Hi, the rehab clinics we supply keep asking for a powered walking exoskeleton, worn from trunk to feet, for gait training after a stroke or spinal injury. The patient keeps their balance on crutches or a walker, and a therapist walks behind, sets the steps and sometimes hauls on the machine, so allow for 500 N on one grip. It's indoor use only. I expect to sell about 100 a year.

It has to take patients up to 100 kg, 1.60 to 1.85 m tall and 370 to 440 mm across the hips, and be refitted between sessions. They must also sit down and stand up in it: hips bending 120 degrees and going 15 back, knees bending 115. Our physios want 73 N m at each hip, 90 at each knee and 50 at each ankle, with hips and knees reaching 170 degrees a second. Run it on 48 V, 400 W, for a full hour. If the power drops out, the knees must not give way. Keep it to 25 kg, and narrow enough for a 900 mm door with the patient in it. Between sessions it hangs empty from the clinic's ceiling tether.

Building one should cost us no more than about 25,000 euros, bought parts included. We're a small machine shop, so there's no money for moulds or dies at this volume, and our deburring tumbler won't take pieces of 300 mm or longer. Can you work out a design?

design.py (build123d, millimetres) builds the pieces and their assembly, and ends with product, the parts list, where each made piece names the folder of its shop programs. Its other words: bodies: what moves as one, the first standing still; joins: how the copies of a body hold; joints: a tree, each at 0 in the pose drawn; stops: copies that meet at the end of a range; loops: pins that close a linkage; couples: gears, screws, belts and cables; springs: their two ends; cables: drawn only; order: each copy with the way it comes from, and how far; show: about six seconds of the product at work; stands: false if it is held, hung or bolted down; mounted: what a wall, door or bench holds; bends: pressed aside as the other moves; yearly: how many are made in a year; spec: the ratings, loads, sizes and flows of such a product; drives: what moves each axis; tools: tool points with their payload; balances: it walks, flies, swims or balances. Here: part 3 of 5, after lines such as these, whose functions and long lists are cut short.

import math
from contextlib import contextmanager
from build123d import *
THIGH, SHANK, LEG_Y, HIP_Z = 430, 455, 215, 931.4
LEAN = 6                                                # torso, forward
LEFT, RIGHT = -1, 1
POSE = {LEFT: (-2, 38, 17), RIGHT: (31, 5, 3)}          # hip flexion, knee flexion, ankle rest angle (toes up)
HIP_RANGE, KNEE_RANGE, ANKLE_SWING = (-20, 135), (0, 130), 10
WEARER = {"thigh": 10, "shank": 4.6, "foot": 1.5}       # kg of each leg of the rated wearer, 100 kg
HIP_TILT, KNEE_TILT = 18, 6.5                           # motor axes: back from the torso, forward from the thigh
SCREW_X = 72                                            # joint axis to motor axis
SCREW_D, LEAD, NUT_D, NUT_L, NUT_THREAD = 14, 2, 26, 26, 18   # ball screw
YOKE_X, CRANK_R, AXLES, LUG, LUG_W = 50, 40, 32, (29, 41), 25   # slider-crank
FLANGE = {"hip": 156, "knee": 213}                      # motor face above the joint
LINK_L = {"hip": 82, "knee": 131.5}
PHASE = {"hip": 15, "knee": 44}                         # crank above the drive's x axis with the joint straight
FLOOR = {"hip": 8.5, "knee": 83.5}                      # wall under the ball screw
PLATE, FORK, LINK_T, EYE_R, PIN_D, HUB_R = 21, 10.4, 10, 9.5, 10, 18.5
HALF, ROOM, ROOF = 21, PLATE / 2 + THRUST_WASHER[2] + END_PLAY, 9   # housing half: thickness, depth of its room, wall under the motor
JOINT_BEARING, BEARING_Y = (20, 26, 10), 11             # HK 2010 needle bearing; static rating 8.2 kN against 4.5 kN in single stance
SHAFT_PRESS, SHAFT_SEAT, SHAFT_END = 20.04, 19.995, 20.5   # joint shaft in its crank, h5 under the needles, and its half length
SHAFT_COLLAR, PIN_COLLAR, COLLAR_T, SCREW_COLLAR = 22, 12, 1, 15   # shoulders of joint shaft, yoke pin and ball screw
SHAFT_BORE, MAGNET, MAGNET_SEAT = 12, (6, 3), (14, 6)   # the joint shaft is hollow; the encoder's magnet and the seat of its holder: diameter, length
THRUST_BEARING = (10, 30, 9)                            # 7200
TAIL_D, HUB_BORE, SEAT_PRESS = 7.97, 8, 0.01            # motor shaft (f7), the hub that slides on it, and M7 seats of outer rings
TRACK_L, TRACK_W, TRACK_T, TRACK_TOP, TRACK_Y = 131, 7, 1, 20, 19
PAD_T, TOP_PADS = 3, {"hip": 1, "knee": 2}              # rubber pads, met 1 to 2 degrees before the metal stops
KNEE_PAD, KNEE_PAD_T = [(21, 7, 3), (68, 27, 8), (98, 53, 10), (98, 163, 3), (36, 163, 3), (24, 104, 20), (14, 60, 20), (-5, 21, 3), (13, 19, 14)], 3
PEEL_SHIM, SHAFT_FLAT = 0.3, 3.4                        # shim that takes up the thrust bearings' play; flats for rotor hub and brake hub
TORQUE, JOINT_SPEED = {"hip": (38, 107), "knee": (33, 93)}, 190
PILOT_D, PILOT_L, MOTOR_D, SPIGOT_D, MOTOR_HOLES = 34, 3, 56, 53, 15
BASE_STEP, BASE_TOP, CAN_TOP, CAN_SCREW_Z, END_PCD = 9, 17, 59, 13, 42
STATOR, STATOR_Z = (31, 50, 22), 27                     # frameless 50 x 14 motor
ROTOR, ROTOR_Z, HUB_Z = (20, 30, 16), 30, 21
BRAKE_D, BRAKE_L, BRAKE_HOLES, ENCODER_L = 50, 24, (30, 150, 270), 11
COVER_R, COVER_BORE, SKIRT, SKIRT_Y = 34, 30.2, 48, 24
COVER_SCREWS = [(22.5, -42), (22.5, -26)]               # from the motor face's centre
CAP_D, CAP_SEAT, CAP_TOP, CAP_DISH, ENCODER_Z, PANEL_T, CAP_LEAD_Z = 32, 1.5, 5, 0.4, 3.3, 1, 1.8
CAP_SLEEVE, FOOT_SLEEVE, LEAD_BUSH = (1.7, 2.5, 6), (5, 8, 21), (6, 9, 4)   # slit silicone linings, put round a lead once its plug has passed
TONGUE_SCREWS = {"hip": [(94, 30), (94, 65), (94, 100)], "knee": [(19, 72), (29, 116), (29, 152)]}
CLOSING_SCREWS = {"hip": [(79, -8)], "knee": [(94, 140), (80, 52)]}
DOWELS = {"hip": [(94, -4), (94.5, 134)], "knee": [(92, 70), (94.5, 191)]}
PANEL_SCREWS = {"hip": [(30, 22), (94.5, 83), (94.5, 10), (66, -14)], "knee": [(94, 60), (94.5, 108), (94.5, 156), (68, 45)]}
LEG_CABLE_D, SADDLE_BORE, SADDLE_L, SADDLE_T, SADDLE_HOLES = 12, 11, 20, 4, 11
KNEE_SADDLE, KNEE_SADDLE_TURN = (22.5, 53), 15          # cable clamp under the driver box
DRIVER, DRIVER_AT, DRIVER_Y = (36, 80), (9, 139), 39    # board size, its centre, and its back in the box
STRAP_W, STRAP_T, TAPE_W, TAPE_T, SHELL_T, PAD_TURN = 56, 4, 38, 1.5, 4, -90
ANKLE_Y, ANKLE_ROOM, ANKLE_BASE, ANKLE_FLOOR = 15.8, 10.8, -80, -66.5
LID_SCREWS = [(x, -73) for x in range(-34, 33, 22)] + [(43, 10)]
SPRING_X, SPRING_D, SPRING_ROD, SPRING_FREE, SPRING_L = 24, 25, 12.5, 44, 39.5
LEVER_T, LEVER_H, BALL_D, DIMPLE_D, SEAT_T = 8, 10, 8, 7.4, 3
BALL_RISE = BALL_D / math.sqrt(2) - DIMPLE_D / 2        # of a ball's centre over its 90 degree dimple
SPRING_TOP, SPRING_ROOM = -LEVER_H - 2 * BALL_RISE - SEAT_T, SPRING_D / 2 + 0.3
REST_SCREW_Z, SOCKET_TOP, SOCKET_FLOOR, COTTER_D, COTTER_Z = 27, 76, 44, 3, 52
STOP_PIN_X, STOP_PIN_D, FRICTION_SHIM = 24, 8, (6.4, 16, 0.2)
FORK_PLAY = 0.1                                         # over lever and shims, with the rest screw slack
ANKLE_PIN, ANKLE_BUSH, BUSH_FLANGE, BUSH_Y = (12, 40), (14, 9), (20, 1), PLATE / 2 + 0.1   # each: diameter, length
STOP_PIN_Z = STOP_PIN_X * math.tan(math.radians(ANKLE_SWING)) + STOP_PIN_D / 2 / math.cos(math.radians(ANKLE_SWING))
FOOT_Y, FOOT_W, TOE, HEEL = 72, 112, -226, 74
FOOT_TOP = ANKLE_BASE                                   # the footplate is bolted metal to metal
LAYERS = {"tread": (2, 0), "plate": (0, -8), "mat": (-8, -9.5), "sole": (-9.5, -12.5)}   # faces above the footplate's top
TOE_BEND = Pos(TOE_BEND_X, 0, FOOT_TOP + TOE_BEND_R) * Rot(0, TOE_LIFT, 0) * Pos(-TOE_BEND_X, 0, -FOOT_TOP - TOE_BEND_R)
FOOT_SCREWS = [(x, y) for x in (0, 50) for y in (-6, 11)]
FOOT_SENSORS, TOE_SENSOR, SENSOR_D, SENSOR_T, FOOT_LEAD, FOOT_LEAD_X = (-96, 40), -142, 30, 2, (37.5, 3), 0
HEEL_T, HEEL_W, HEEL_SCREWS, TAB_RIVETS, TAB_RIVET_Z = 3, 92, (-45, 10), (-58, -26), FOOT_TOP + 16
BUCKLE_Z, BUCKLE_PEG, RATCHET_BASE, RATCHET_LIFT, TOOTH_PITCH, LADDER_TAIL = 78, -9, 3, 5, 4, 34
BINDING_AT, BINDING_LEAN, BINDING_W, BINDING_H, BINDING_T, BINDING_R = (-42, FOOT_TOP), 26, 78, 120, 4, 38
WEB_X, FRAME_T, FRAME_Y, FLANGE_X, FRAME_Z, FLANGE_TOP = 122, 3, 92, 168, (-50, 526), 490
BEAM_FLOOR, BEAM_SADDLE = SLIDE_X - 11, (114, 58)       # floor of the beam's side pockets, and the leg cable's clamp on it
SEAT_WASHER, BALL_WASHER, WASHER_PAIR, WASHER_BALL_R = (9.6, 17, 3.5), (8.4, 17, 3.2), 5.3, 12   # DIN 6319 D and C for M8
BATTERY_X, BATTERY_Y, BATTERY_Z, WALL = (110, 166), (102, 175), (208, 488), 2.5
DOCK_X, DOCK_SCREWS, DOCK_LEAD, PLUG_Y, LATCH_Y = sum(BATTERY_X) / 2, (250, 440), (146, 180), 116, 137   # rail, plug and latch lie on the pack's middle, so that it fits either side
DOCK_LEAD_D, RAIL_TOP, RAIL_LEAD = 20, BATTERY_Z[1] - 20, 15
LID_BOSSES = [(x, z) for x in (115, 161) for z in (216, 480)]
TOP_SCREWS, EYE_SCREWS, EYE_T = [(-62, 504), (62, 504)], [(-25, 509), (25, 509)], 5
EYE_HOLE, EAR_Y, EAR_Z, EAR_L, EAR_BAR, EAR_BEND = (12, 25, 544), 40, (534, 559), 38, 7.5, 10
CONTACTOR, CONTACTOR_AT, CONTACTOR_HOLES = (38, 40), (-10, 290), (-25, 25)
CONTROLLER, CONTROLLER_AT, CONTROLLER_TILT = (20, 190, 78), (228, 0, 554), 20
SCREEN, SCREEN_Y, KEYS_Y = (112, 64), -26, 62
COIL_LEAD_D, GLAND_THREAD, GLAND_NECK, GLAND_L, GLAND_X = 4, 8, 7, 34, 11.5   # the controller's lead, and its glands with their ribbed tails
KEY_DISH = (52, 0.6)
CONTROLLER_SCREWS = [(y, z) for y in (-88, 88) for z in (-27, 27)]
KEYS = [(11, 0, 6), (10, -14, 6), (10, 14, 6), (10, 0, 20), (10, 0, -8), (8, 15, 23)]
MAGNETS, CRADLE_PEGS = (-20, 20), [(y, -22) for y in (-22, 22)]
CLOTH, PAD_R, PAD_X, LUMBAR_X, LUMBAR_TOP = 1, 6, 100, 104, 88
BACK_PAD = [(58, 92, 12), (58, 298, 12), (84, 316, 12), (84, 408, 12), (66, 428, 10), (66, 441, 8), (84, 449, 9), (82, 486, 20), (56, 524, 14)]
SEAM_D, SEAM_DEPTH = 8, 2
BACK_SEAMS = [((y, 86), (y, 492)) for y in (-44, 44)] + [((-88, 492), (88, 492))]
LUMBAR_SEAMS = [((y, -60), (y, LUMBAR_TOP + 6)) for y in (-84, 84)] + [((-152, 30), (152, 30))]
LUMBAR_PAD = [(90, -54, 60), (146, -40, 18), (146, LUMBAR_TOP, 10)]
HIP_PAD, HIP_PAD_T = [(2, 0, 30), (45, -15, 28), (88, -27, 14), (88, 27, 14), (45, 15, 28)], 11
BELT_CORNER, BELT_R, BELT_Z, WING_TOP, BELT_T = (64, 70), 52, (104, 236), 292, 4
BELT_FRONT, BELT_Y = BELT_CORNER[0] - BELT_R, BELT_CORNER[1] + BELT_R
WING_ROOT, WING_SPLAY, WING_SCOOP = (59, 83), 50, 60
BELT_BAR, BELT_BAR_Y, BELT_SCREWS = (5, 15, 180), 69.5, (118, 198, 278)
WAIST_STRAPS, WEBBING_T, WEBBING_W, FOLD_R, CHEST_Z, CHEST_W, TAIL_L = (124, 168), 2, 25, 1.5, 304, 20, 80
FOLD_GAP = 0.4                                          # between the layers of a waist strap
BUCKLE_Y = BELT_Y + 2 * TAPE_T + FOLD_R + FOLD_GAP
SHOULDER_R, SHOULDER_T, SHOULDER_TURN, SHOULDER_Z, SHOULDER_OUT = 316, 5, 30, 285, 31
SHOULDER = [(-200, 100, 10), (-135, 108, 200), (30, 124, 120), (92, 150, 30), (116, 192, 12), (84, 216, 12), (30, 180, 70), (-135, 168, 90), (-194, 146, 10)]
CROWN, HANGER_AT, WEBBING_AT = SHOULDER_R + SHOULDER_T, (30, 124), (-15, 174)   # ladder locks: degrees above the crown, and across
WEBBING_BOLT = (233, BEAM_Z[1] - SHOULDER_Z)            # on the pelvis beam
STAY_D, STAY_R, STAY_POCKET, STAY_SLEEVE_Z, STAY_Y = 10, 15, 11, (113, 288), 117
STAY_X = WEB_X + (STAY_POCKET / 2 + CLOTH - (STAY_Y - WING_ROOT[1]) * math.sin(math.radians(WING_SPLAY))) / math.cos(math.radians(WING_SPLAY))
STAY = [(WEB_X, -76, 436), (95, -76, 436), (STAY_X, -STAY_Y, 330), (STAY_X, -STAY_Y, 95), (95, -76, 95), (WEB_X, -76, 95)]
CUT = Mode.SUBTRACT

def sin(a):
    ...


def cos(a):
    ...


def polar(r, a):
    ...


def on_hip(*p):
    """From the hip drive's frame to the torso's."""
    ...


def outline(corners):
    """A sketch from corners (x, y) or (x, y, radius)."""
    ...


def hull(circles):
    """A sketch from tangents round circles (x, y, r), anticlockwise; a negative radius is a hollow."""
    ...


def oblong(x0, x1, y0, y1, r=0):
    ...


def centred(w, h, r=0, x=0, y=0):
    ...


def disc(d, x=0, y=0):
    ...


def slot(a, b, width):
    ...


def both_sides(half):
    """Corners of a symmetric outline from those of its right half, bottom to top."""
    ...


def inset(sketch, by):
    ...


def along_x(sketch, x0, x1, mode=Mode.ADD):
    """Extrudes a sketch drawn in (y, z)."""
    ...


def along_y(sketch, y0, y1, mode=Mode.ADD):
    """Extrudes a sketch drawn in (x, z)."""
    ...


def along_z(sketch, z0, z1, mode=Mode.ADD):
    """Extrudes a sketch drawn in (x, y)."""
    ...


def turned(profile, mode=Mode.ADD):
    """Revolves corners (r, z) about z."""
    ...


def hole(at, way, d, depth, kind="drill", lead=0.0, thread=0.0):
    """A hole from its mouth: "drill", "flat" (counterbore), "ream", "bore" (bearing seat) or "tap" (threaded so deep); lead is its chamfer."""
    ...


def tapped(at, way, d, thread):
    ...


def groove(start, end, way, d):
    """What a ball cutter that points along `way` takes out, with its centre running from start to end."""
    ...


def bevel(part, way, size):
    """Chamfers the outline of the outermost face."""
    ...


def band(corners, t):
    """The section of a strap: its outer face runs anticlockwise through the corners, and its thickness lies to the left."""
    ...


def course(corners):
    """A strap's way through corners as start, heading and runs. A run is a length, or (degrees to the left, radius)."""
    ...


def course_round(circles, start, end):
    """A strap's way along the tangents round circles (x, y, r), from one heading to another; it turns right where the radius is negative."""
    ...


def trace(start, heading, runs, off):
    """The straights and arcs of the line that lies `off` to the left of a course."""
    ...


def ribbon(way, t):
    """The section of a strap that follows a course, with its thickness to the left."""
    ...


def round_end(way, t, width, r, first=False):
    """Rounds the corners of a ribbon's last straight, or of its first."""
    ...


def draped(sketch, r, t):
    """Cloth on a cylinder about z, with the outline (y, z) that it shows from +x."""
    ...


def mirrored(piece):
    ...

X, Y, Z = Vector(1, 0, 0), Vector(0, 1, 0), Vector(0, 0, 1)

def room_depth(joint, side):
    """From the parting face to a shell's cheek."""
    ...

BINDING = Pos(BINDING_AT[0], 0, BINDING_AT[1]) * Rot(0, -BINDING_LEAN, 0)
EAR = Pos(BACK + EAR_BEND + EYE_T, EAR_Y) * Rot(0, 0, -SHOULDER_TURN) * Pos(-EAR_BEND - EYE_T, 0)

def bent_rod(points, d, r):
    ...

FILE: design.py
def make_left_stay():
    """A bow that is screwed to the frame at both ends, and holds up the side of the torso belt."""
    with BuildPart() as part:
        bent_rod(STAY, STAY_D, STAY_R)
        for end in (STAY[0], STAY[-1]):
            tapped(end, -X, 5, 10.5)
    return part.part


def make_right_stay():
    return mirrored(make_left_stay())


def dovetail(play):
    y = -FRAME_Y - 3
    return outline([(DOCK_X - 8 - play, y), (DOCK_X - 11 - 1.5 * play, y - 4 - play), (DOCK_X + 11 + 1.5 * play, y - 4 - play), (DOCK_X + 8 + play, y)])


def make_left_battery_dock():
    """A dovetail rail that tapers at its top, with a foot that holds the socket.."""
    z0, z1 = BATTERY_Z
    with BuildPart() as part:
        along_z(dovetail(0), z0, RAIL_TOP)
        along_y(Pos(DOCK_X, 0) * outline(both_sides([(12, z0), (12, RAIL_TOP - RAIL_LEAD), (4, RAIL_TOP, 2)])), -BATTERY_Y[0], -FRAME_Y, Mode.INTERSECT)
        along_y(oblong(DOCK_X - 13, DOCK_X + 13, z0 - 30, z1 - 12, 3), -FRAME_Y - 3, -FRAME_Y)
        along_x(outline([(-FRAME_Y, z0), (-LATCH_Y - 9, z0), (-LATCH_Y - 9, z0 - 6, 2), (-PLUG_Y - 10, z0 - 6), (-PLUG_Y - 10, z0 - 43, 14), (-FRAME_Y, z0 - 43)]), DOCK_X - 15, DOCK_X + 23)
        along_x(oblong(-PLUG_Y - 7.5, 20 - FRAME_Y, z0 - 43 + WALL, z0 - 10, 11), DOCK_X - 15 + WALL, DOCK_X + 23 - WALL, CUT)
        along_z(centred(24.2, 10.2, 0, DOCK_X, -PLUG_Y), z0 - 20, z0, CUT)
        along_z(disc(5.5, DOCK_X, -LATCH_Y), z0 - 6, z0, CUT)
        for z in DOCK_SCREWS:
            along_y(disc(4.3, DOCK_X, z), -FRAME_Y - 8, -FRAME_Y, CUT)
            along_y(disc(8.4, DOCK_X, z), -FRAME_Y - 8, -FRAME_Y - 4, CUT)
    return part.part


def make_right_battery_dock():
    return mirrored(make_left_battery_dock())


def battery_slab(wall):
    (x0, x1), (y0, y1), (z0, z1) = BATTERY_X, BATTERY_Y, BATTERY_Z
    with BuildPart() as part:
        along_x(outline([(-y0, z0 + wall), (-y0, z1 - wall), (9 - y1 + wall / 2, z1 - wall, 8 - wall), (wall - y1, z1 - 12 - wall / 3, 8 - wall), (wall - y1, z0 + 30, 30),
                         (14 - y1 + wall / 2, z0 + wall, 10 - wall)]), x0 + wall, x1 - wall)
        chamfer([e for f in part.faces().filter_by(Axis.X) for e in f.edges() if e.center().Y < -y0 - 1], 5 - 0.6 * wall)
    return part.part


def make_battery_case():
    y, z0 = -BATTERY_Y[0], BATTERY_Z[0]
    with BuildPart() as room:
        add(battery_slab(WALL))
        for x, z in LID_BOSSES:
            along_y(disc(9, x, z), y - 14, y, CUT)
        along_z(oblong(DOCK_X - 12.5, DOCK_X + 12.5, -LATCH_Y - 7, -PLUG_Y - 7), z0, z0 + 26, CUT)   # seat of the cells
    with BuildPart() as part:
        add(battery_slab(0))
        add(room.part, mode=CUT)
        for x, z in LID_BOSSES:
            along_y(disc(2.3, x, z), y - 10, y, CUT)
        for x, way in zip(BATTERY_X, (X, -X)):
            hole((x, 18 - BATTERY_Y[1], sum(BATTERY_Z) / 2), way, 16, 1, "flat", 0.8)   # finger grips
        along_z(disc(6, DOCK_X, -LATCH_Y), z0, z0 + 12, CUT)
        along_z(centred(22.2, 10.2, 0, DOCK_X, -PLUG_Y), z0, z0 + WALL, CUT)
    return part.part


def make_battery_lid():
    y0, y1 = -BATTERY_Y[0], -FRAME_Y - 3.6
    with BuildPart() as part:
        along_y(oblong(*BATTERY_X, *BATTERY_Z), y0, y1)
        chamfer(part.edges().filter_by(Axis.Y), 5)
        along_z(dovetail(0.3), BATTERY_Z[0], RAIL_TOP + 2, CUT)
        along_y(Pos(DOCK_X, BATTERY_Z[0]) * outline(both_sides([(14.5, 0), (8, RAIL_LEAD)])), y0 + 2.7, y1, CUT)   # flared mouth
        for x, z in LID_BOSSES:
            along_y(disc(3.2, x, z), y0, y1, CUT)
            along_y(disc(6.2, x, z), y0 + 2.5, y1, CUT)
    return part.part


def make_controller_back():
    _, w, h = CONTROLLER
    with BuildPart() as part:
        along_x(centred(w, h, 10), 0, 5)
        bevel(part, -X, 2)
        for y in MAGNETS:
            along_x(disc(12.2, y), 0, 3, CUT)
        for y, z in CRADLE_PEGS:
            hole((0, y, z), X, 8.5, 3.5, "flat", 0.8)
        for y, z in CONTROLLER_SCREWS:
            along_x(disc(3.2, y, z), 0, 5, CUT)
            along_x(disc(6.2, y, z), 0, 2.6, CUT)
    return part.part


def make_controller_case():
    t, w, h = CONTROLLER
    with BuildPart() as part:
        along_x(centred(w, h, 10), 5, t)
        fillet(part.faces().sort_by(Axis.X)[-1].edges(), 3)
        along_x(centred(w - 5, h - 5, 7.5), 5, t - 2, CUT)
        for y, z in CONTROLLER_SCREWS:
            along_x(disc(7.5, y, z), 5, t - 1)
            along_x(disc(2.3, y, z), 5, 15, CUT)
        along_x(centred(*SCREEN, 2, SCREEN_Y), t - 2, t, CUT)
        for d, y, z in KEYS:
            along_x(disc(d + 0.6, KEYS_Y + y, z), t - 2, t, CUT)
        along_x(disc(KEY_DISH[0], KEYS_Y, KEYS[0][2]), t - KEY_DISH[1], t, CUT)
        along_y(disc(GLAND_THREAD + 0.2, GLAND_X), w / 2 - 4, w / 2, CUT)
    return part.part


# ================================================================ harness
def round_over(part, r):
    fillet(part.faces().sort_by(Axis.Z)[-1].outer_wire().edges(), r)


def cushion(sketch, t, seams=(), skin=0):
    """The foam of a pad, or with a skin the pad's outside. Its seams are quilted in."""
    z = t - CLOTH - SEAM_DEPTH + SEAM_D / 2
    with BuildPart() as part:
        along_z(sketch if skin else inset(sketch, CLOTH), 0, t - CLOTH + skin)
        round_over(part, PAD_R + skin)
        for start, end in seams:
            groove((*start, z), (*end, z), -Z, SEAM_D - 2 * skin)
    return part.part


def cushion_cover(sketch, t, seams=()):
    with BuildPart() as part:
        add(cushion(sketch, t, seams, CLOTH))
        add(cushion(sketch, t, seams), mode=CUT)
    return part.part


def make_back_foam():
    return cushion(outline(both_sides(BACK_PAD)), WEB_X - PAD_X, BACK_SEAMS)


def make_back_pad():
    return cushion_cover(outline(both_sides(BACK_PAD)), WEB_X - PAD_X, BACK_SEAMS)


def make_lumbar_foam():
    return cushion(outline(both_sides(LUMBAR_PAD)), WEB_X - LUMBAR_X, LUMBAR_SEAMS)


def make_lumbar_pad():
    return cushion_cover(outline(both_sides(LUMBAR_PAD)), WEB_X - LUMBAR_X, LUMBAR_SEAMS)


def make_hip_foam():
    return cushion(hull(HIP_PAD), HIP_PAD_T)


def make_hip_pad():
    return cushion_cover(hull(HIP_PAD), HIP_PAD_T)


def make_hip_pad_plate():
    """Backs the hip pad, with room for the joint cap and the panel's screw heads."""
    with BuildPart() as part:
        along_z(hull(HIP_PAD), 0, 4)
        for d, x, y in [(CAP_D + 2, 0, 0)] + [(8, *on_hip(*PANEL_SCREWS["hip"][k])) for k in (0, 2, 3)]:
            along_z(disc(d, x, y), 0, 4, CUT)
    return part.part


def wing_course(outer):
    """The way (x, y) of a wing from the right of the frame. The outer one is folded back under itself; the inner one runs on round the back pad."""
    splay = WEB_X - (BELT_Y - WING_ROOT[1]) * math.tan(math.radians(WING_SPLAY))
    root, fold, (x, y) = [(WEB_X, WING_ROOT[0]), (WEB_X, WING_ROOT[1], 10), (splay, BELT_Y, 20)], 4 * BELT_T, BELT_CORNER
    if outer:
        start, heading, runs = course(root + [(BELT_FRONT, BELT_Y, BELT_R), (BELT_FRONT, -y)])
        return start, heading, runs + [(180, fold / 2), 2 * y, (-90, BELT_R - fold), BELT_T]
    front, side, r, rear = BELT_FRONT + fold, BELT_Y - fold, BELT_R - fold, PAD_X - x - 5
    return course(root + [(front, BELT_Y, r), (front, -side, r), (PAD_X, -side, rear), (PAD_X, side, rear), (x - 5, side)])


def belt_wing(outer):
    """Faced with loop cloth; it is high under the arm, and scooped down over the belly."""
    way = wing_course(outer)
    high = (*way[:2], way[2][:6] + [WING_SCOOP])
    y = trace(*high, 0)[-1][0].Y
    with BuildPart() as part:
        along_z(ribbon(high, BELT_T), BELT_Z[1], WING_TOP)
        along_x(outline([(y, WING_TOP + 9), (y, WING_TOP), (y - 12, WING_TOP, 20), (y + 12 - WING_SCOOP, BELT_Z[1], 20), (y - WING_SCOOP - 1, BELT_Z[1]), (y - WING_SCOOP - 1, WING_TOP + 9)]),
                0, BELT_CORNER[0], CUT)
        along_z(ribbon(way, BELT_T), *BELT_Z)
        for z in BELT_SCREWS:
            along_x(disc(5.5, BELT_BAR_Y, z), WEB_X - BELT_T, WEB_X, CUT)
    return part.part


def make_torso_belt():
    return mirrored(belt_wing(True))


def make_inner_belt():
    return belt_wing(False)

def belt_hook_course():
    r = BELT_R - 3 * BELT_T + TAPE_T
    return (BELT_CORNER[0] - r, 50 - BELT_CORNER[1]), -90, [50, (90, r), BELT_T]


def make_belt_hook_tape():
    with BuildPart() as part:
        along_z(ribbon(belt_hook_course(), TAPE_T), BELT_Z[0] + 4, BELT_Z[1] - 4)
    return part.part


def make_belt_bar():
    """Clamps the root of a wing to the frame.."""
    t, w, length = BELT_BAR
    with BuildPart() as part:
        along_z(centred(t, w), -length / 2, length / 2)
        for z in BELT_SCREWS:
            hole((-t / 2, 0, z - BELT_SCREWS[1]), X, 5.5, t + 1)
    return part.part


def make_stay_sleeve():
    with BuildPart() as part:
        along_z(disc(STAY_POCKET + 2 * CLOTH) - disc(STAY_POCKET), *STAY_SLEEVE_Z)
    return part.part


def waist_course():
    """From its seam on one wing through the other wing's buckle and back; its spare length goes on through the first wing's."""
    (x, y), t, r, air = BELT_CORNER, TAPE_T, BELT_R + TAPE_T, FOLD_GAP
    return (x + 4, y + r), 180, [4, (90, r), 2 * y, (90, r), 4, (-180, FOLD_R + t / 2 + air), 4, (-90, r + air), 2 * y + 2 * FOLD_R + t + air, (-90, r + air), 4,
                                 (180, FOLD_R + t), 4, (90, r + 2 * t + 2 * air), 2 * y - 10]


def make_waist_strap():
    """880 long, of webbing with hooks and loops on one face, so that it holds on itself at any length."""
    with BuildPart() as part:
        along_z(ribbon(waist_course(), TAPE_T), -TAPE_W / 2, TAPE_W / 2)
    return part.part


def shoulder_place(side):
    """The axis round which a shoulder strap is draped: x points out through the strap's crown."""
    out, across = Vector(-cos(SHOULDER_TURN), side * sin(SHOULDER_TURN)), Vector(sin(SHOULDER_TURN), side * cos(SHOULDER_TURN))
    return Plane(out * (SHOULDER_OUT - SHOULDER_R) + Z * SHOULDER_Z, x_dir=out, z_dir=across).location


def webbing_place(side, across):
    """The middle plane of a webbing on a shoulder strap: x out, y up."""
    return shoulder_place(side) * Pos(0, 0, across) * Rot(90 - 90 * side, 0, 0)


def make_right_shoulder_strap():
    with BuildPart() as part:
        draped(outline([(-y, z, r) for y, z, r in SHOULDER]), SHOULDER_R, SHOULDER_T)
    return part.part


def make_left_shoulder_strap():
    return mirrored(make_right_shoulder_strap())


def make_right_shoulder_liner():
    r = SHOULDER_R - SHOULDER_T
    with BuildPart() as part:
        draped((outline([(-y * r / SHOULDER_R, z, c) for y, z, c in SHOULDER]) & oblong(-200, 170, 0, 300)).faces()[0], r, SHOULDER_T)
    return part.part


def make_left_shoulder_liner():
    return mirrored(make_right_shoulder_liner())


def hanger_course():
    bar = (shoulder_place(RIGHT).inverse() * EAR * Pos(EYE_T / 2, 0, EAR_Z[1] - EAR_BAR / 2)).position
    r = CROWN + TAPE_T
    return course_round([(0, 0, r), (bar.X, bar.Y, -math.hypot(EYE_T, EAR_BAR) / 2), (0, 0, -r - 2 * FOLD_R)], HANGER_AT[0] + 80, HANGER_AT[0] + 260)


def make_shoulder_hanger():
    """Sewn on the shoulder strap; it runs round the hanging eye's ear, and back through the ladder lock."""
    with BuildPart() as part:
        along_z(ribbon(hanger_course(), TAPE_T), -WEBBING_W / 2, WEBBING_W / 2)
    return part.part


def webbing_course():
    (x, y), angle, r = WEBBING_BOLT, WEBBING_AT[0], CROWN + TAPE_T
    start, heading, runs = course([(x - WEBBING_W / 2, y), ((r - y * sin(angle)) / cos(angle), y, 30), polar(r, angle)])
    return start, heading, runs + [(-180, FOLD_R), 66] + [run for turn_r in (6, 5, 4, 3) for run in ((180, turn_r), 40)]


def make_shoulder_webbing():
    """Bolted on the pelvis beam, and drawn through the shoulder strap's ladder lock; 250 of spare length are rolled up."""
    with BuildPart() as part:
        along_z(ribbon(webbing_course(), TAPE_T), -WEBBING_W / 2, WEBBING_W / 2)
        round_end(webbing_course(), TAPE_T, WEBBING_W, 12, first=True)
        along_y(disc(5.5, WEBBING_BOLT[0]), WEBBING_BOLT[1], WEBBING_BOLT[1] + TAPE_T, CUT)
    return part.part


def chest_course():
    """One half, from the crown of a shoulder strap round a bar of the buckle and back."""
    seam, corner = [tuple((shoulder_place(RIGHT) * Pos(CROWN + TAPE_T, 0, a)).position)[:2] for a in (160, 108)]
    start, heading, runs = course([seam, (*corner, 20), (corner[0], 27)])
    return start, heading, runs + [(-180, FOLD_R), 66]


def make_chest_strap():
    with BuildPart() as part:
        along_z(ribbon(chest_course(), TAPE_T), -CHEST_W / 2, CHEST_W / 2)
    return part.part


def make_strap_tail():
    with BuildPart() as part:
        along_z(oblong(-CHEST_W / 2, CHEST_W / 2, -TAIL_L, 0, 2), 0, TAPE_T)
    return part.part


# ================================================================ bought parts
CAP_HEAD = {3: (5.5, 2.5), 4: (7, 3), 5: (8.5, 4), 6: (10, 5), 8: (13, 6)}   # head, key
BUTTON_HEAD = {3: (5.7, 2), 4: (7.6, 2.5), 5: (9.5, 3), 6: (10.5, 4), 8: (14, 5)}


def hexagon(across):
    return outline([polar(across / 2 / cos(30), 60 * k) for k in range(6)])


def make_screw(standard, d, length):
    shank = [(0, -length), (0.4 * d, -length), (d / 2, 0.1 * d - length)]
    if standard == "ISO4762":
        (head, key), top = CAP_HEAD[d], d
        profile = shank + [(d / 2, 0), (head / 2, 0), (head / 2, 0.9 * d), (head / 2 - 0.1 * d, d)]
    elif standard == "ISO7380":
        (head, key), top = BUTTON_HEAD[d], 0.55 * d
        profile = shank + [(d / 2, 0), (head / 2, 0), (head / 2, 0.1 * d), (0.4 * head, 0.35 * d), (0.65 * key, top)]
    elif standard == "ISO10642":
        key, top = BUTTON_HEAD[d][1], 0
        profile = shank + [(d / 2, -0.62 * d), (1.12 * d, 0)]
    elif standard == "ISO4026":
        key, top = d / 2, 0
        profile = shank + [(d / 2, 0)]
    else:
        key, top = 0.6 * d, 0.8 * d
        profile = [(0, -length), (0.1 * d, -length), (d / 2, 0.8 * d - length), (d / 2, 0), (0.95 * d, 0), (0.95 * d, 0.45 * d), (0.6 * d, top)]
    with BuildPart() as part:
        turned(profile + [(0, top)])
        along_z(hexagon(key), top - 0.4 * d, top, CUT)
    return part.part


def make_nut(d, across, height):
    with BuildPart() as part:
        along_z(hexagon(across) - disc(d), 0, height)
    return part.part


def make_clinch_nut():
    with BuildPart() as part:
        turned([(2.5, -0.9), (3.2, -0.9), (3.2, 0), (4.35, 0), (4.35, 2), (2.5, 2)])
    return part.part


def make_ring(bore, outside, width):
    with BuildPart() as part:
        along_z(disc(outside) - disc(bore) if bore else disc(outside), 0, width)
    return part.part


def make_ankle_bush():
    bore, r, length, (flange, t) = ANKLE_PIN[0] / 2 + 0.025, ANKLE_BUSH[0] / 2 + 0.02, ANKLE_BUSH[1], BUSH_FLANGE
    with BuildPart() as part:
        turned([(bore + 0.5, 0), (flange / 2, 0), (flange / 2, t), (r, t), (r, length - 0.5), (r - 0.2, length), (bore, length), (bore, 0.5)])
    return part.part


def make_lining(bore, seat, length):
    return make_ring(bore, seat - 0.04, length)


def make_bearing_ring(size, outer):
    bore, outside, width = size
    race = bore + (outside - bore) / 3
    return make_ring(race + 0.04, outside, width) if outer else make_ring(bore, race, width)


def make_dowel(d, length):
    with BuildPart() as part:
        turned([(0, 0), (d / 2 - 0.4, 0), (d / 2, 0.4), (d / 2, length - 0.4), (d / 2 - 0.4, length), (0, length)])
    return part.part


def make_ball(d):
    with BuildPart() as part:
        Sphere(d / 2)
    return part.part


def make_spherical_washer(seat):
    """Either half of the pair, which stands on z = 0."""
    centre = WASHER_PAIR - BALL_WASHER[2] + math.sqrt(WASHER_BALL_R ** 2 - (BALL_WASHER[0] / 2) ** 2)
    with BuildPart() as part:
        add(make_ring(*SEAT_WASHER) if seat else Pos(0, 0, WASHER_PAIR - BALL_WASHER[2]) * make_ring(*BALL_WASHER))
        with Locations((0, 0, centre)):
            Sphere(WASHER_BALL_R, mode=CUT if seat else Mode.INTERSECT)
    return part.part


def make_insert():
    with BuildPart() as part:
        along_z(disc(6) - disc(5), -8, 0)
    return part.part


def make_block(w, h, t, r=1):
    with BuildPart() as part:
        along_z(centred(w, h, r), 0, t)
    return part.part


def make_ball_screw(joint):
    """Its machined end is the motor's shaft. Origin on the motor face."""
    tip, end = FLOOR[joint] + 1 - FLANGE[joint], CAN_TOP + BRAKE_L * (joint == "knee") + 8
    with BuildPart() as part:
        turned([(0, tip), (SCREW_D / 2, tip), (SCREW_D / 2, -8), (SCREW_COLLAR / 2, -8), (SCREW_COLLAR / 2, -PILOT_L), (5, -PILOT_L), (5, HUB_Z), (TAIL_D / 2, HUB_Z), (TAIL_D / 2, end - 0.5), (3.5, end), (0, end)])
        for z0, z1 in [(HUB_Z + 1, HUB_Z + 8)] + [(CAN_TOP, end)] * (joint == "knee"):
            along_z(oblong(SHAFT_FLAT, 5, -4, 4), z0, z1, CUT)
    return part.part


def make_ball_nut():
    bore, r = SCREW_D / 2 + 0.02, NUT_D / 2
    with BuildPart() as part:
        turned([(bore, -NUT_L), (r - 1, -NUT_L), (r, 1 - NUT_L), (r, -1), (r - 2, 0), (NUT_THREAD / 2, 0), (NUT_THREAD / 2, 11), (bore, 11)])
    return part.part


def make_brake():
    with BuildPart() as part:
        turned([(8, 0), (BRAKE_D / 2, 0), (BRAKE_D / 2, BRAKE_L), (8, BRAKE_L), (8, 7.1), (18, 7.1), (18, 3.9), (8, 3.9)])
        for a in BRAKE_HOLES:
            along_z(disc(3.2, *polar(END_PCD / 2, a)), 0, BRAKE_L, CUT)
            along_z(disc(6, *polar(END_PCD / 2, a)), BRAKE_L - 5, BRAKE_L, CUT)
        for s in (-1, 1):
            along_z(disc(3, s * END_PCD / 2), BRAKE_L - 6, BRAKE_L, CUT)
    return part.part


def make_shaft_disc(d, z0, z1, flat=False):
    with BuildPart() as part:
        turned([(HUB_BORE / 2, 1), (7, 1), (7, z0), (d / 2, z0), (d / 2, z1), (7, z1), (7, 8), (HUB_BORE / 2, 8)])
        if flat:
            along_z(oblong(SHAFT_FLAT + 0.02, 5, -3, 3), 1, 8)
    return part.part


def make_motor_encoder():
    with BuildPart() as part:
        along_z(disc(30), 0, ENCODER_L)
        along_z(slot((0, -END_PCD / 2), (0, END_PCD / 2), 8), 0, 2)
        along_z(disc(24), 0, ENCODER_L - 2, CUT)
        for s in (-1, 1):
            along_z(disc(3.2, 0, s * END_PCD / 2), 0, 2, CUT)
    return part.part


def make_thumb_screw(d, length):
    with BuildPart() as part:
        turned([(0, -length), (d / 2 - 0.5, -length), (d / 2, 0.5 - length), (d / 2, 0), (8, 0), (8, 5.5), (7.5, 6), (0, 6)])
    return part.part


def make_eye_screw():
    with BuildPart() as part:
        turned([(0, -8), (3, -8), (3, 0), (5, 0), (5, 2), (3, 3), (3, 12), (2.2, 16), (0, 16)])
        with Locations(Pos(0, 0, 26) * Rot(0, -90, 0)):
            Torus(10.5, 2.5)
    return part.part


def make_cable_guide():
    """A P-clip in which the leg cable slides along y."""
    with BuildPart() as part:
        along_y(disc(15.6, 13, 7.8), -7, 7)
        along_z(oblong(-4, 13, -7, 7, 2), 0, 2)
        along_y(disc(12.6, 13, 7.8), -7, 7, CUT)
        along_z(disc(3.3), 0, 2, CUT)
    return part.part


def make_panel_switch(neck, body, depth, head, height):
    """Panel face at z = 0."""
    with BuildPart() as part:
        turned([(0, -depth), (body / 2, -depth), (body / 2, -7), (neck / 2, -6.5), (neck / 2, 0), (0.62 * neck, 0), (0.62 * neck, 2),
                (0.3 * neck, 2), (0.3 * neck, height / 2 + 1), (head / 2, height / 2 + 1.1), (head / 2, height, 1), (0, height)])
    return part.part


def make_gland():
    """Drawn shut on the lead. Panel face at z = 0."""
    bore, r = COIL_LEAD_D / 2, GLAND_THREAD / 2
    ribs = [(4.8 - 0.3 * k - dip, 14 + 4 * k + z) for k in range(5) for dip, z in ((0.9, 0), (0.9, 1.5), (0, 1.5), (0, 4))]
    with BuildPart() as part:
        turned([(bore, -GLAND_NECK), (r, -GLAND_NECK), (r, 5), (5, 5), (5, 14), *ribs, (bore, GLAND_L)])
        for z0, z1 in ((0, 3), (5, 11)):
            along_z(hexagon(11) - disc(GLAND_THREAD - 1), z0, z1)
    return part.part


def make_frame_grommet():
    r = DOCK_LEAD_D / 2
    with BuildPart() as part:
        turned([(r - 3, -FRAME_T - 2), (r - 0.3, -FRAME_T - 2), (r + 0.8, -FRAME_T), (r, -FRAME_T), (r, 0), (r + 1.5, 0), (r + 0.5, 1.5), (r - 3, 1.5)])
    return part.part


def make_display():
    with BuildPart() as part:
        along_x(centred(SCREEN[0] + 2, SCREEN[1] + 5, 1, SCREEN_Y), 11, CONTROLLER[0] - 2)
        along_x(centred(SCREEN[0] - 0.6, SCREEN[1] - 0.6, 2, SCREEN_Y), 12, CONTROLLER[0] - 0.3)
    return part.part


def make_keypad():
    with BuildPart() as part:
        along_x(oblong(KEYS_Y - 22, KEYS_Y + 21, -17, 30, 2), 14, CONTROLLER[0] - 2)
        for d, y, z in KEYS:
            along_x(disc(d, KEYS_Y + y, z), 15, CONTROLLER[0] + 1.5)
    return part.part


def make_ladder_lock():
    """For webbing that runs along y, under the middle bar and back over it."""
    with BuildPart() as part:
        along_z(centred(WEBBING_W + 7, 34, 5) - centred(WEBBING_W + 1, 24), 0, 8)
        along_z(centred(WEBBING_W + 1, 40), 0, 2 * (TAPE_T + FOLD_R) + 0.1, CUT)
        along_x(disc(2 * FOLD_R - 0.1, 0, TAPE_T + FOLD_R), -14, 14)
    return part.part


def make_belt_buckle():
    """Origin on the bar that the strap runs round; the tab at +y is sewn on."""
    tab, r = STAY_X - BELT_CORNER[0] - 4, FOLD_R - 0.05
    with BuildPart() as part:
        along_x(slot((0, 0), (tab + 2, 0), 2 * r), -TAPE_W / 2 - 2.5, TAPE_W / 2 + 2.5)
        for y in (0, tab / 2):
            along_z(oblong(-TAPE_W / 2 - 0.3, TAPE_W / 2 + 0.3, y, y + 9), -r, r, CUT)
        along_x(disc(2 * r), -TAPE_W / 2 - 1, TAPE_W / 2 + 1)
        along_z(centred(TAPE_W / 2, 4, 0, 0, tab), STAY_Y + STAY_POCKET / 2 + CLOTH - BUCKLE_Y, 0)
    return part.part


def make_chest_buckle(plug):
    """Either half of a side release buckle, shut; the webbing runs along x."""
    s, r = (1 if plug else -1), FOLD_R - 0.05
    prongs = outline([(-12, -11, 4), (13, -11), (13, 11), (-12, 11, 4)])
    with BuildPart() as part:
        along_z(oblong(12.2, 30, -13, 13, 2) if plug else oblong(-30, 12, -13, 13, 2) - [disc(14, -3, y) for y in (-15, 15)], -4.5, 4.5)
        along_z(prongs, -2.5, 2.5, Mode.ADD if plug else CUT)
        along_z(centred(10, CHEST_W + 0.6, 0, s * 27), -5, 5, CUT)
        along_y(disc(2 * r, s * 27), -12, 12)
    return part.part


def make_contactor():
    d, height = CONTACTOR
    with BuildPart() as part:
        along_z(slot(*[(x, 0) for x in CONTACTOR_HOLES], 12) - [disc(4.5, x) for x in CONTACTOR_HOLES], 0, 3)
        turned([(0, 0), (d / 2, 0), (d / 2, height, 2), (0, height)])
        for x in (-9, 9):
            along_z(disc(9, x), height, height + 4)
    return part.part


def make_ratchet_strap():
    """A toothed ladder strap: riveted under the anchor at -y, and drawn through the ratchet at +y with its tail free."""
    w, r = HEEL_W / 2 + BINDING_T + WEBBING_T, BINDING_R + WEBBING_T
    y, top = w + RATCHET_LIFT, BINDING_H + BINDING_T + WEBBING_T
    tooth, corner = outline([(r - 0.5, -3), (r, -3), (r + 1, 0), (r - 0.5, 0)]), Pos(y - r, top - r)
    teeth = [corner * Pos(0, -z) * tooth for z in range(0, top - r - LADDER_TAIL - 4, TOOTH_PITCH)] + [corner * Rot(0, 0, a) * tooth for a in range(6, 91, 6)]
    with BuildPart() as part:
        along_x(band([(y, LADDER_TAIL), (y, top, r), (-w, top, r), (-w, BUCKLE_Z - 18)], WEBBING_T) + teeth, -11, 11)
        along_y(disc(4.2, 0, BUCKLE_Z), -60, 0, CUT)
        along_y(disc(3.2, 0, BUCKLE_Z + BUCKLE_PEG), -60, 0, CUT)
    return part.part


def make_ratchet_buckle():
    teeth = RATCHET_LIFT + WEBBING_T
    with BuildPart() as part:
        along_x(outline([(-15, 0), (14, 0), (24, 14, 2), (20, 17, 2), (-4, 15, 8), (-15, 11, 2)]), -14, 14)
        along_z(centred(23, 60), RATCHET_BASE, teeth + 1.3, CUT)
        along_x(outline([(-12, teeth + 0.2), (-9, teeth + 1.4), (-12, teeth + 1.4)]), -10, 10)   # pawl
        along_z(slot((0, 1), (0, 9), 15), teeth, 18, CUT)
        along_z(disc(3, 0, BUCKLE_PEG), -1.8, 0)
        along_z(disc(4.2), 0, RATCHET_BASE, CUT)
    return part.part


def make_strap_anchor():
    with BuildPart() as part:
        along_z(centred(22, 26, 3, 0, 1), 0, 6)
        along_z(disc(3, 0, BUCKLE_PEG), -1.8, 0)
        along_z(disc(8), 2, 6, CUT)
        along_z(disc(4.2), 0, 2, CUT)
    return part.part


def make_pull_ring():
    with BuildPart() as part:
        Torus(20, 2)
        along_z(oblong(17, 22, -12, 12, 1), -3, 3)   # tab that is sewn on
    return part.part


def make_rivet(d, grip):
    with BuildPart() as part:
        turned([(0, -grip - 2), (2, -grip - 1.6), (3.5, -grip), (d / 2, -grip), (d / 2, 0), (3.5, 0), (2, 1.6), (0, 2)])
    return part.part


# ================================================================ layout: places, bodies, joins, joints and order of assembly
TORSO = Pos(0, 0, HIP_Z) * Rot(0, -LEAN, 0)
SIDES = {LEFT: "left", RIGHT: "right"}
SCREW_NAMES = {"ISO4762": "Cap screw M", "ISO7380": "Button screw M", "ISO10642": "Countersunk screw M", "ISO4026": "Set screw M", "TAPPING": "Tapping screw "}
places, bodies, joins, standard_parts = {}, {"torso": []}, [], {}
joints, loops, couples, stops, springs, bends, drives, tools, cables = [], [], [], [], [], [], [], [], []
order = []
open_groups = [order]


def point(frame, *p):
    return [round(v, 3) for v in (frame * Pos(*p)).position]


def direction(frame, way):
    return [round(v, 6) for v in (frame * Pos(Vector(way).normalized())).position - frame.position]


def facing(frame, at, way, x_dir=None):
    """A place in a frame whose z points the given way."""
    return frame * Plane(at, x_dir=x_dir, z_dir=way).location


def copy_of(piece, place, body, **held):
    """One more copy of a piece; held names its joins, as press=other copy."""
    places.setdefault(piece, []).append(place)
    name = f"{piece}-{len(places[piece])}"
    bodies.setdefault(body, []).append(name)
    joins.extend([name, other, how] for how, others in held.items() for other in ([others] if isinstance(others, str) else others))
    return name


def step(names, way, travel):
    open_groups[-1].append({"put": names, "from": way, "travel": travel} if open_groups[-1] else {"put": names})


def put(piece, place, body, way=Z, travel=40, **held):
    """A copy, and the step that brings it in along its own axis `way`."""
    name = copy_of(piece, place, body, **held)
    step([name], direction(place, way), travel)
    return name


def laid(piece, place, body, how, **held):
    """A strap that is threaded or wound where it lies."""
    name = copy_of(piece, place, body, **held)
    open_groups[-1].append({"put": [name], "in_place": how})
    return name


@contextmanager
def built_aside(name, frame, way, travel):
    open_groups.append([])
    yield
    order.insert(sum("group" in s for s in order), {"group": name, "steps": open_groups.pop()})
    step(["@" + name], direction(frame, way), travel)


def screws(standard, d, length, frame, points, way, body):
    """Machine screws are of class 10.9, set screws of 45H."""
    piece = f"{SCREW_NAMES[standard]}{d}x{length}"
    standard_parts[piece] = {"bought": f"{standard} {'' if standard == 'TAPPING' else 'M'}{d}x{length}", "finish": "blackened steel" if standard == "ISO4026" else "zinc steel"}
    names = [copy_of(piece, facing(frame, p, way), body) for p in points]
    step(names, direction(frame, way), length + 30)
    return names


def locked(names, into):
    joins.extend([name, into, "glue"] for name in names)   # removable thread locker


def dowel(d, length, frame, foot, way, body, into, blind=False):
    """A dowel in a blind hole has a thread to pull it by."""
    piece, kind = f"Dowel {d}x{length}", "pull dowel pin ISO 8735" if blind else "dowel pin ISO 8734"
    standard_parts[piece] = {"bought": f"hardened {kind}, {d} x {length}", "finish": "steel", "material": "steel", "grams": round(0.006 * d * d * length, 1)}
    return put(piece, facing(frame, foot, way), body, travel=length + 12, press=into)


def bearing(kind, place, shaft_body, shaft, housing_body, housing, way=Z, travel=30):
    """Both rings of a ball bearing; shaft and housing are the copies that they are pressed to, if any."""
    rings = [copy_of(f"{kind} bearing {ring}", place, body, press=seat or []) for ring, body, seat in (("inner", shaft_body, shaft), ("outer", housing_body, housing))]
    step(rings, direction(place, way), travel)
    return rings


def joint(name, kind, on, moves, frame, at, axis, limits=None, now=0, **more):
    joints.append({"name": name, "type": kind, "on": on, "moves": moves, "at": point(frame, *at), "axis": direction(frame, axis),
                   **({"range": [round(v - now, 2) for v in limits]} if limits else {}), **more})


def carries(copy, limb, frame, *at):
    tools.append({"on": copy, "at": point(frame, *at), "payload_kg": WEARER[limb]})


def yoke_height(kind, flexion):
    x, z = polar(CRANK_R, PHASE[kind] - flexion)
    return z + math.sqrt(LINK_L[kind] ** 2 - (YOKE_X - x) ** 2)


def build_drive(kind, side, frame, flexion, fixed, moving, crank, tongue):
    """One hip or knee drive. crank and tongue are (piece, place) of the link that it turns and of the piece that it is bolted to."""
    name, Kind = f"{SIDES[side]} {kind}", kind.capitalize()
    rotor, slider, rod = f"{name} rotor", f"{name} yoke", f"{name} link"
    out, lead_in = (side, side) if kind == "hip" else (-side, 1)
    top, (cx, cz), height = FLANGE[kind], polar(CRANK_R, PHASE[kind] - flexion), yoke_height(kind, flexion)
    motor, carriage = frame * Pos(SCREW_X, 0, top), frame * Pos(YOKE_X, 0, height)
    pair_top = motor * Pos(0, 0, 2 * THRUST_BEARING[2] - PILOT_L)
    bar = frame * Pos(cx, 0, cz) * Rot(0, math.degrees(math.atan2(YOKE_X - cx, height - cz)), 0)

    housing = put(f"{Kind} housing", frame, fixed)

    def lay_track(half, s):
        put("Track", facing(frame, (YOKE_X, s * TRACK_Y, top - TRACK_TOP), Y * -s, X * s), fixed, travel=30, glue=half)   # a wicking compound keeps it from creeping

    def press_bearing(half, s):
        put("Joint bearing", facing(frame, (0, s * BEARING_Y, 0), Y * s), fixed, -Z, 30, press=half)
        put("Thrust washer", facing(frame, (0, s * room_depth(kind, s), 0), Y * -s), fixed, travel=20)

    lay_track(housing, 1)
    press_bearing(housing, 1)
    pads = [put("Stop pad", frame * Pos(SCREW_X, 0, FLOOR[kind]), fixed, -Y, 30, glue=housing)]
    for k in range(TOP_PADS[kind]):
        pads.append(put("Stop pad", frame * Pos(SCREW_X, 0, top - ROOF - PAD_T * (k + 1)), fixed, -Y, 30, glue=pads[-1] if k else housing))
    for x, z in DOWELS[kind]:
        dowel(4, 12, frame, (x, 7, z), -Y, fixed, housing)

    with built_aside(f"{name} train", frame, -Y, 60):
        spindle, nut = copy_of(f"{Kind} ball screw", motor, rotor), copy_of("Ball nut", frame * Pos(SCREW_X, 0, height + LUG[0]), slider)
        step([spindle, nut], None, 0)
        yoke = put("Yoke", carriage, slider, Z, 240)
        locked([nut], yoke)
        with built_aside(f"{name} thrust bearings", motor, Z, 110):
            base = put("Motor base", motor, fixed)
            put("Peel shim", pair_top, fixed, -Z, 30)
            for k in (1, 0):
                bearing("Thrust", motor * Pos(0, 0, k * THRUST_BEARING[2] - PILOT_L), rotor, None, fixed, base, -Z)
        locked([put("Bearing locknut", pair_top, rotor, Z, 90)], spindle)
        with built_aside(rod + " with bushes", carriage, -Z, 40):
            coupler = put(f"{Kind} link", bar, rod)
            for z in (0, LINK_L[kind]):
                put("Link bush", facing(bar, (0, LINK_T / 2, z), -Y), rod, press=coupler)
        for z in (0, AXLES):
            put("Yoke pin", facing(carriage, (0, 0, z), -Y), slider, press=yoke)
            for s in (-1, 1):
                put("Track roller", facing(carriage, (0, s * (PLATE / 2 + 0.4), z), Y * s), slider, travel=20)   # turns on its pin
        lever = copy_of(*crank, moving)
        step([lever], direction(bar, -Z), 70)
        put("Crank pin", facing(frame, (cx, -10 * lead_in, cz), Y * lead_in), moving, travel=32, press=lever)
        outward = facing(frame, (0, 0, 0), Y * out)
        shaft = put("Joint shaft", outward, moving, travel=50, press=lever)
        holder = put("Magnet holder", outward * Pos(0, 0, SHAFT_END), moving, glue=shaft)
        put("Encoder magnet", outward * Pos(0, 0, SHAFT_END - MAGNET[1]), moving, glue=holder)
    bends.extend([[pads[0], nut], [pads[-1], yoke]])

    carrier = copy_of(*tongue, fixed)
    step([carrier], direction(frame, -Y), 50)
    with built_aside(f"{name} lid", frame, -Y, 40):
        lid = put(f"{Kind} housing lid", frame, fixed)
        lay_track(lid, -1)
        press_bearing(lid, -1)
    screws("ISO4762", 5, 35, frame, [(x, 5.5 - HALF, z) for x, z in TONGUE_SCREWS[kind] + CLOSING_SCREWS[kind]], -Y, fixed)
    screws("ISO4762", 4, 20, motor, [(x, y, BASE_TOP - 4.5) for x in (-MOTOR_HOLES, MOTOR_HOLES) for y in (-MOTOR_HOLES, MOTOR_HOLES)], Z, fixed)

    hub = put("Rotor hub", motor, rotor, Z, 80)
    locked(screws("ISO4026", 4, 8, motor, [(SHAFT_FLAT + 8, 0, HUB_Z + 4.5)], X, rotor), hub)
    with built_aside(f"{name} motor", motor, Z, 100):
        can = put("Motor can", motor, fixed)
        tail = bearing("Tail", motor * Pos(0, 0, CAN_TOP - 7), rotor, None, fixed, can, -Z, 60)
        joins.append([tail[0], spindle, "glue"])   # this ring, the brake's hub and the encoder's sit on removable retaining compound
        windings, magnets = copy_of("Motor stator", motor * Pos(0, 0, STATOR_Z), fixed, glue=can), copy_of("Motor rotor", motor * Pos(0, 0, ROTOR_Z), rotor, glue=hub)
        step([windings, magnets], direction(motor, -Z), 50)   # the rotor is bonded on its hub beforehand, and the stator comes down over it
    end = motor * Pos(0, 0, CAN_TOP)
    if kind == "knee":
        step([copy_of("Knee brake", end, fixed), copy_of("Brake disc", end, rotor, glue=spindle)], direction(end, Z), 50)
        screws("ISO4762", 3, 25, end, [(*polar(END_PCD / 2, a), BRAKE_L - 5) for a in BRAKE_HOLES], Z, fixed)
        end = end * Pos(0, 0, BRAKE_L) * Rot(0, 0, 90)
    step([copy_of("Motor encoder", end, fixed), copy_of("Encoder disc", end, rotor, glue=spindle)], direction(end, Z), 30)
    screws("ISO7380", 3, 6, end, [(0, s * END_PCD / 2, 2) for s in (-1, 1)], Z, fixed)

    panels = {}
    for s in (-1, 1):
        screws("ISO7380", 3, 6, motor, [(0, s * MOTOR_D / 2, CAN_SCREW_Z)], Y * s, fixed)
        put(f"{Kind} motor {'cover' if s > 0 else 'lid'}", motor, fixed, Y * s, 45)
        screws("ISO7380", 3, 8, motor, [(x, s * SKIRT_Y, z) for x, z in COVER_SCREWS], Y * s, fixed)
        if kind == "knee" and s != out:
            panels[s] = put("Knee pad", frame * Pos(0, s * HALF + KNEE_PAD_T * (s > 0), 0) * Plane.XZ.location, fixed, Z * -s, 20, glue=housing if s > 0 else lid)   # hook and loop
        else:
            panels[s] = put(f"{Kind} panel", frame * Pos(0, s * HALF + PANEL_T * (s > 0), 0) * Plane.XZ.location, fixed, Z * -s, 20)
            screws("ISO7380", 3, 6, frame, [(x, s * (HALF + PANEL_T), z) for x, z in PANEL_SCREWS[kind]], Y * s, fixed)
        seat = facing(frame, (0, s * HALF, 0), Y * s, X * -s)
        if s == out:
            with built_aside(f"{name} angle sensor", seat, Z, 20):
                cap = put("Joint cap", seat, fixed, press=housing if s > 0 else lid)
                put("Cap sleeve", facing(seat, (0, 10.5, CAP_LEAD_Z), Y), fixed, travel=10, glue=cap)
                put("Joint encoder", seat * Pos(0, 0, ENCODER_Z - 3), fixed, -Z, 15, glue=cap)
        else:
            put("Joint cap", seat, fixed, Z, 20, press=housing if s > 0 else lid)

    limits = HIP_RANGE if kind == "hip" else KNEE_RANGE
    joint(name, "hinge", fixed, moving, frame, (0, 0, 0), Y, limits, flexion)
    joint(f"{name} crank pin", "hinge", moving, rod, frame, (cx, 0, cz), Y)
    joint(slider, "slide", fixed, slider, carriage, (0, 0, 0), Z, [yoke_height(kind, limits[1]) - 0.5, yoke_height(kind, limits[0]) + 0.5], height)
    joint(rotor, "hinge", fixed, rotor, motor, (0, 0, 0), Z)
    if kind == "knee":
        stops.append({"joint": name, "at": limits[0] - flexion, "between": [lever, housing]})
    loops.append({"between": [rod, slider], "at": point(carriage, 0, 0, 0), "axis": direction(frame, Y)})
    couples.append({"follows": rotor, "drive": slider, "ratio": -360 / LEAD, "between": [spindle, nut], "unit": True})
    drives.append({"joint": name, "by": [windings, magnets], "rated": TORQUE[kind][0], "peak": TORQUE[kind][1], "speed": JOINT_SPEED, "brake": kind == "knee"})
    return lever, carrier, panels[-out]

def build_foot(side, foot, shank_body):
    hand, Hand, inward = SIDES[side], SIDES[side].capitalize(), -side
    body, middle = f"{hand} foot", foot * Pos(0, inward * FOOT_Y, 0)
    ankle = foot * Rot(0, -POSE[side][2], 0)
    rocker = f"{hand} ankle lever"
    housing = put(f"{Hand} ankle housing", foot, body)
    put("Ankle bush", facing(foot, (0, inward * BUSH_Y, 0), Y * inward), body, -Z, press=housing)
    pins = [dowel(STOP_PIN_D, 30, foot, (x, side * 15, STOP_PIN_Z), Y * inward, body, housing) for x in (-STOP_PIN_X, STOP_PIN_X)]
    put("Sole amplifier", facing(foot, (47, inward * ANKLE_ROOM, -35), Y * side, X), body, glue=housing)
    with built_aside(f"{hand} rocker", foot, Y * side, 45):   # the springs go in free, with their lower seats on the floor; the preload screws then lift these
        socket = put("Ankle socket", ankle, shank_body)
        put("Lead bush", ankle * Pos(0, 0, SOCKET_FLOOR - LEAD_BUSH[2]), shank_body, glue=socket)
        # The shims go into the empty fork, and are tacked by their rims while a pin through the screw's hole centres them.
        shims = [put("Friction shim", facing(ankle, (0, s * (LEVER_T + FORK_PLAY) / 2, REST_SCREW_Z), Y * s, X), shank_body, X, 30, glue=socket) for s in (-1, 1)]
        lever = put("Ankle lever", foot, rocker, -Z, 60)
        dowel(*ANKLE_PIN, foot, (0, -ANKLE_PIN[1] / 2, 0), Y, shank_body, socket, blind=True)
        screws("ISO7380", 6, 20, ankle, [(0, 1 - PLATE / 2, REST_SCREW_Z)], -Y, shank_body)
        for x in (-SPRING_X, SPRING_X):
            put("Seat ball", foot * Pos(x, 0, -LEVER_H - BALL_RISE), rocker, -Z, 20)
            put("Spring seat", facing(foot, (x, 0, SPRING_TOP), -Z), rocker)
            coil = put("Ankle spring", foot * Pos(x, 0, SPRING_TOP - SPRING_L), body, -Z, 20)
            put("Spring seat", foot * Pos(x, 0, SPRING_TOP - SPRING_L), body, -Z, 20)
            springs.append({"copy": coil, "from": [body, point(foot, x, 0, SPRING_TOP - SPRING_L)], "to": [rocker, point(foot, x, 0, SPRING_TOP)]})
    with built_aside(f"{hand} ankle lid with bush", foot, Y * side, 40):
        lid = put(f"{Hand} ankle lid", foot, body)
        put("Ankle bush", facing(foot, (0, side * BUSH_Y, 0), Y * side), body, -Z, press=lid)
    screws("ISO10642", 4, 12, foot, [(x, side * ANKLE_Y, z) for x, z in LID_SCREWS], Y * side, body)
    tip = SPRING_TOP - SPRING_L - SEAT_T + DIMPLE_D / 2 - 3.4
    locked(screws("ISO4026", 8, 20, foot, [(x, 0, tip - 20) for x in (-SPRING_X, SPRING_X)], -Z, body), housing)
    with built_aside(f"{hand} footplate with binding", foot, -Z, 60):
        plate = put(f"{Hand} footplate", foot, body)
        carries(plate, "foot", middle, BINDING_AT[0], 0, FOOT_TOP)
        put(f"{Hand} tread", foot, body, glue=plate)
        put("Heel plate", middle, body)
        locked(screws("ISO10642", 4, 8, middle, [(x, 0, FOOT_TOP + HEEL_T) for x in HEEL_SCREWS], Z, body), plate)
        instep = middle * BINDING
        for piece, s in (("Binding", RIGHT), ("Binding flap", LEFT)):
            put(piece, instep, body, Y * s, 60)
            for x in TAB_RIVETS:
                put("Rivet", facing(middle, (x, s * (HEEL_W / 2 + BINDING_T), TAB_RIVET_Z), Y * s), body, travel=15)
        y = HEEL_W / 2 + BINDING_T
        seat = facing(instep, (0, side * y, BUCKLE_Z), Y * side, X * inward)
        put("Rivet", seat * Pos(0, 0, RATCHET_BASE), body, travel=25, stake=put("Ratchet buckle", seat, body, travel=20))
        laid("Ratchet strap", instep * Rot(0, 0, 90 - 90 * side), body, "threaded")
        seat = facing(instep, (0, inward * (y + WEBBING_T), BUCKLE_Z), Y * inward, X * side)
        put("Buckle rivet", seat * Pos(0, 0, 2), body, travel=20, stake=put("Strap anchor", seat, body, travel=20))
    locked(screws("ISO10642", 5, 20, foot, [(x, inward * y, FOOT_TOP + LAYERS["plate"][1]) for x, y in FOOT_SCREWS], -Z, body), housing)
    put("Foot sleeve", foot * Pos(FOOT_LEAD[0], inward * FOOT_LEAD[1], FOOT_TOP + LAYERS["plate"][1]), body, -Z, glue=housing)
    mat = put(f"{Hand} sensor mat", foot, body, -Z, glue=plate)
    for frame, x in [(middle, x) for x in FOOT_SENSORS] + [(middle * TOE_BEND, TOE_SENSOR)]:
        seat = facing(frame, (x, 0, FOOT_TOP + LAYERS["plate"][1]), -Z)
        put("Load puck", seat * Pos(0, 0, SENSOR_T), body, glue=put("Foot sensor", seat, body, glue=plate))
    put(f"{Hand} sole", foot, body, -Z, glue=mat)
    return socket, lever, shims[0], pins


def leg_frames(side):
    hip, knee, rest = POSE[side]
    block = TORSO * Pos(0, side * LEG_Y, 0)
    thigh = block * Rot(0, hip, 0)
    sleeve = thigh * Pos(0, 0, -THIGH)
    shank = sleeve * Rot(0, -knee, 0)
    return block, thigh, sleeve, shank, shank * Pos(0, 0, -SHANK) * Rot(0, rest, 0), block * Rot(0, HIP_TILT, 0), sleeve * Rot(0, -KNEE_TILT, 0) * Rot(0, 0, 180)


def knee_board(drive, side):
    return facing(drive, (DRIVER_AT[0], -side * DRIVER_Y, DRIVER_AT[1]), Y * side, X * -side)


def knee_saddle(drive, side):
    """The cable runs along its y toward the driver box."""
    return facing(drive, (KNEE_SADDLE[0], -side * HALF, KNEE_SADDLE[1]), Y * -side, Vector(cos(KNEE_SADDLE_TURN), 0, sin(KNEE_SADDLE_TURN)) * side)


def beam_saddle(side):
    """The cable runs along its y toward the leg."""
    return facing(TORSO, (BEAM_FLOOR, side * BEAM_SADDLE[0], BEAM_SADDLE[1]), -X, Z * side)


def clamp_cable(place, body):
    put("Cable clamp", place, body)
    screws("ISO4762", 3, 10, place, [(s * SADDLE_HOLES, 0, SADDLE_T) for s in (-1, 1)], Z, body)
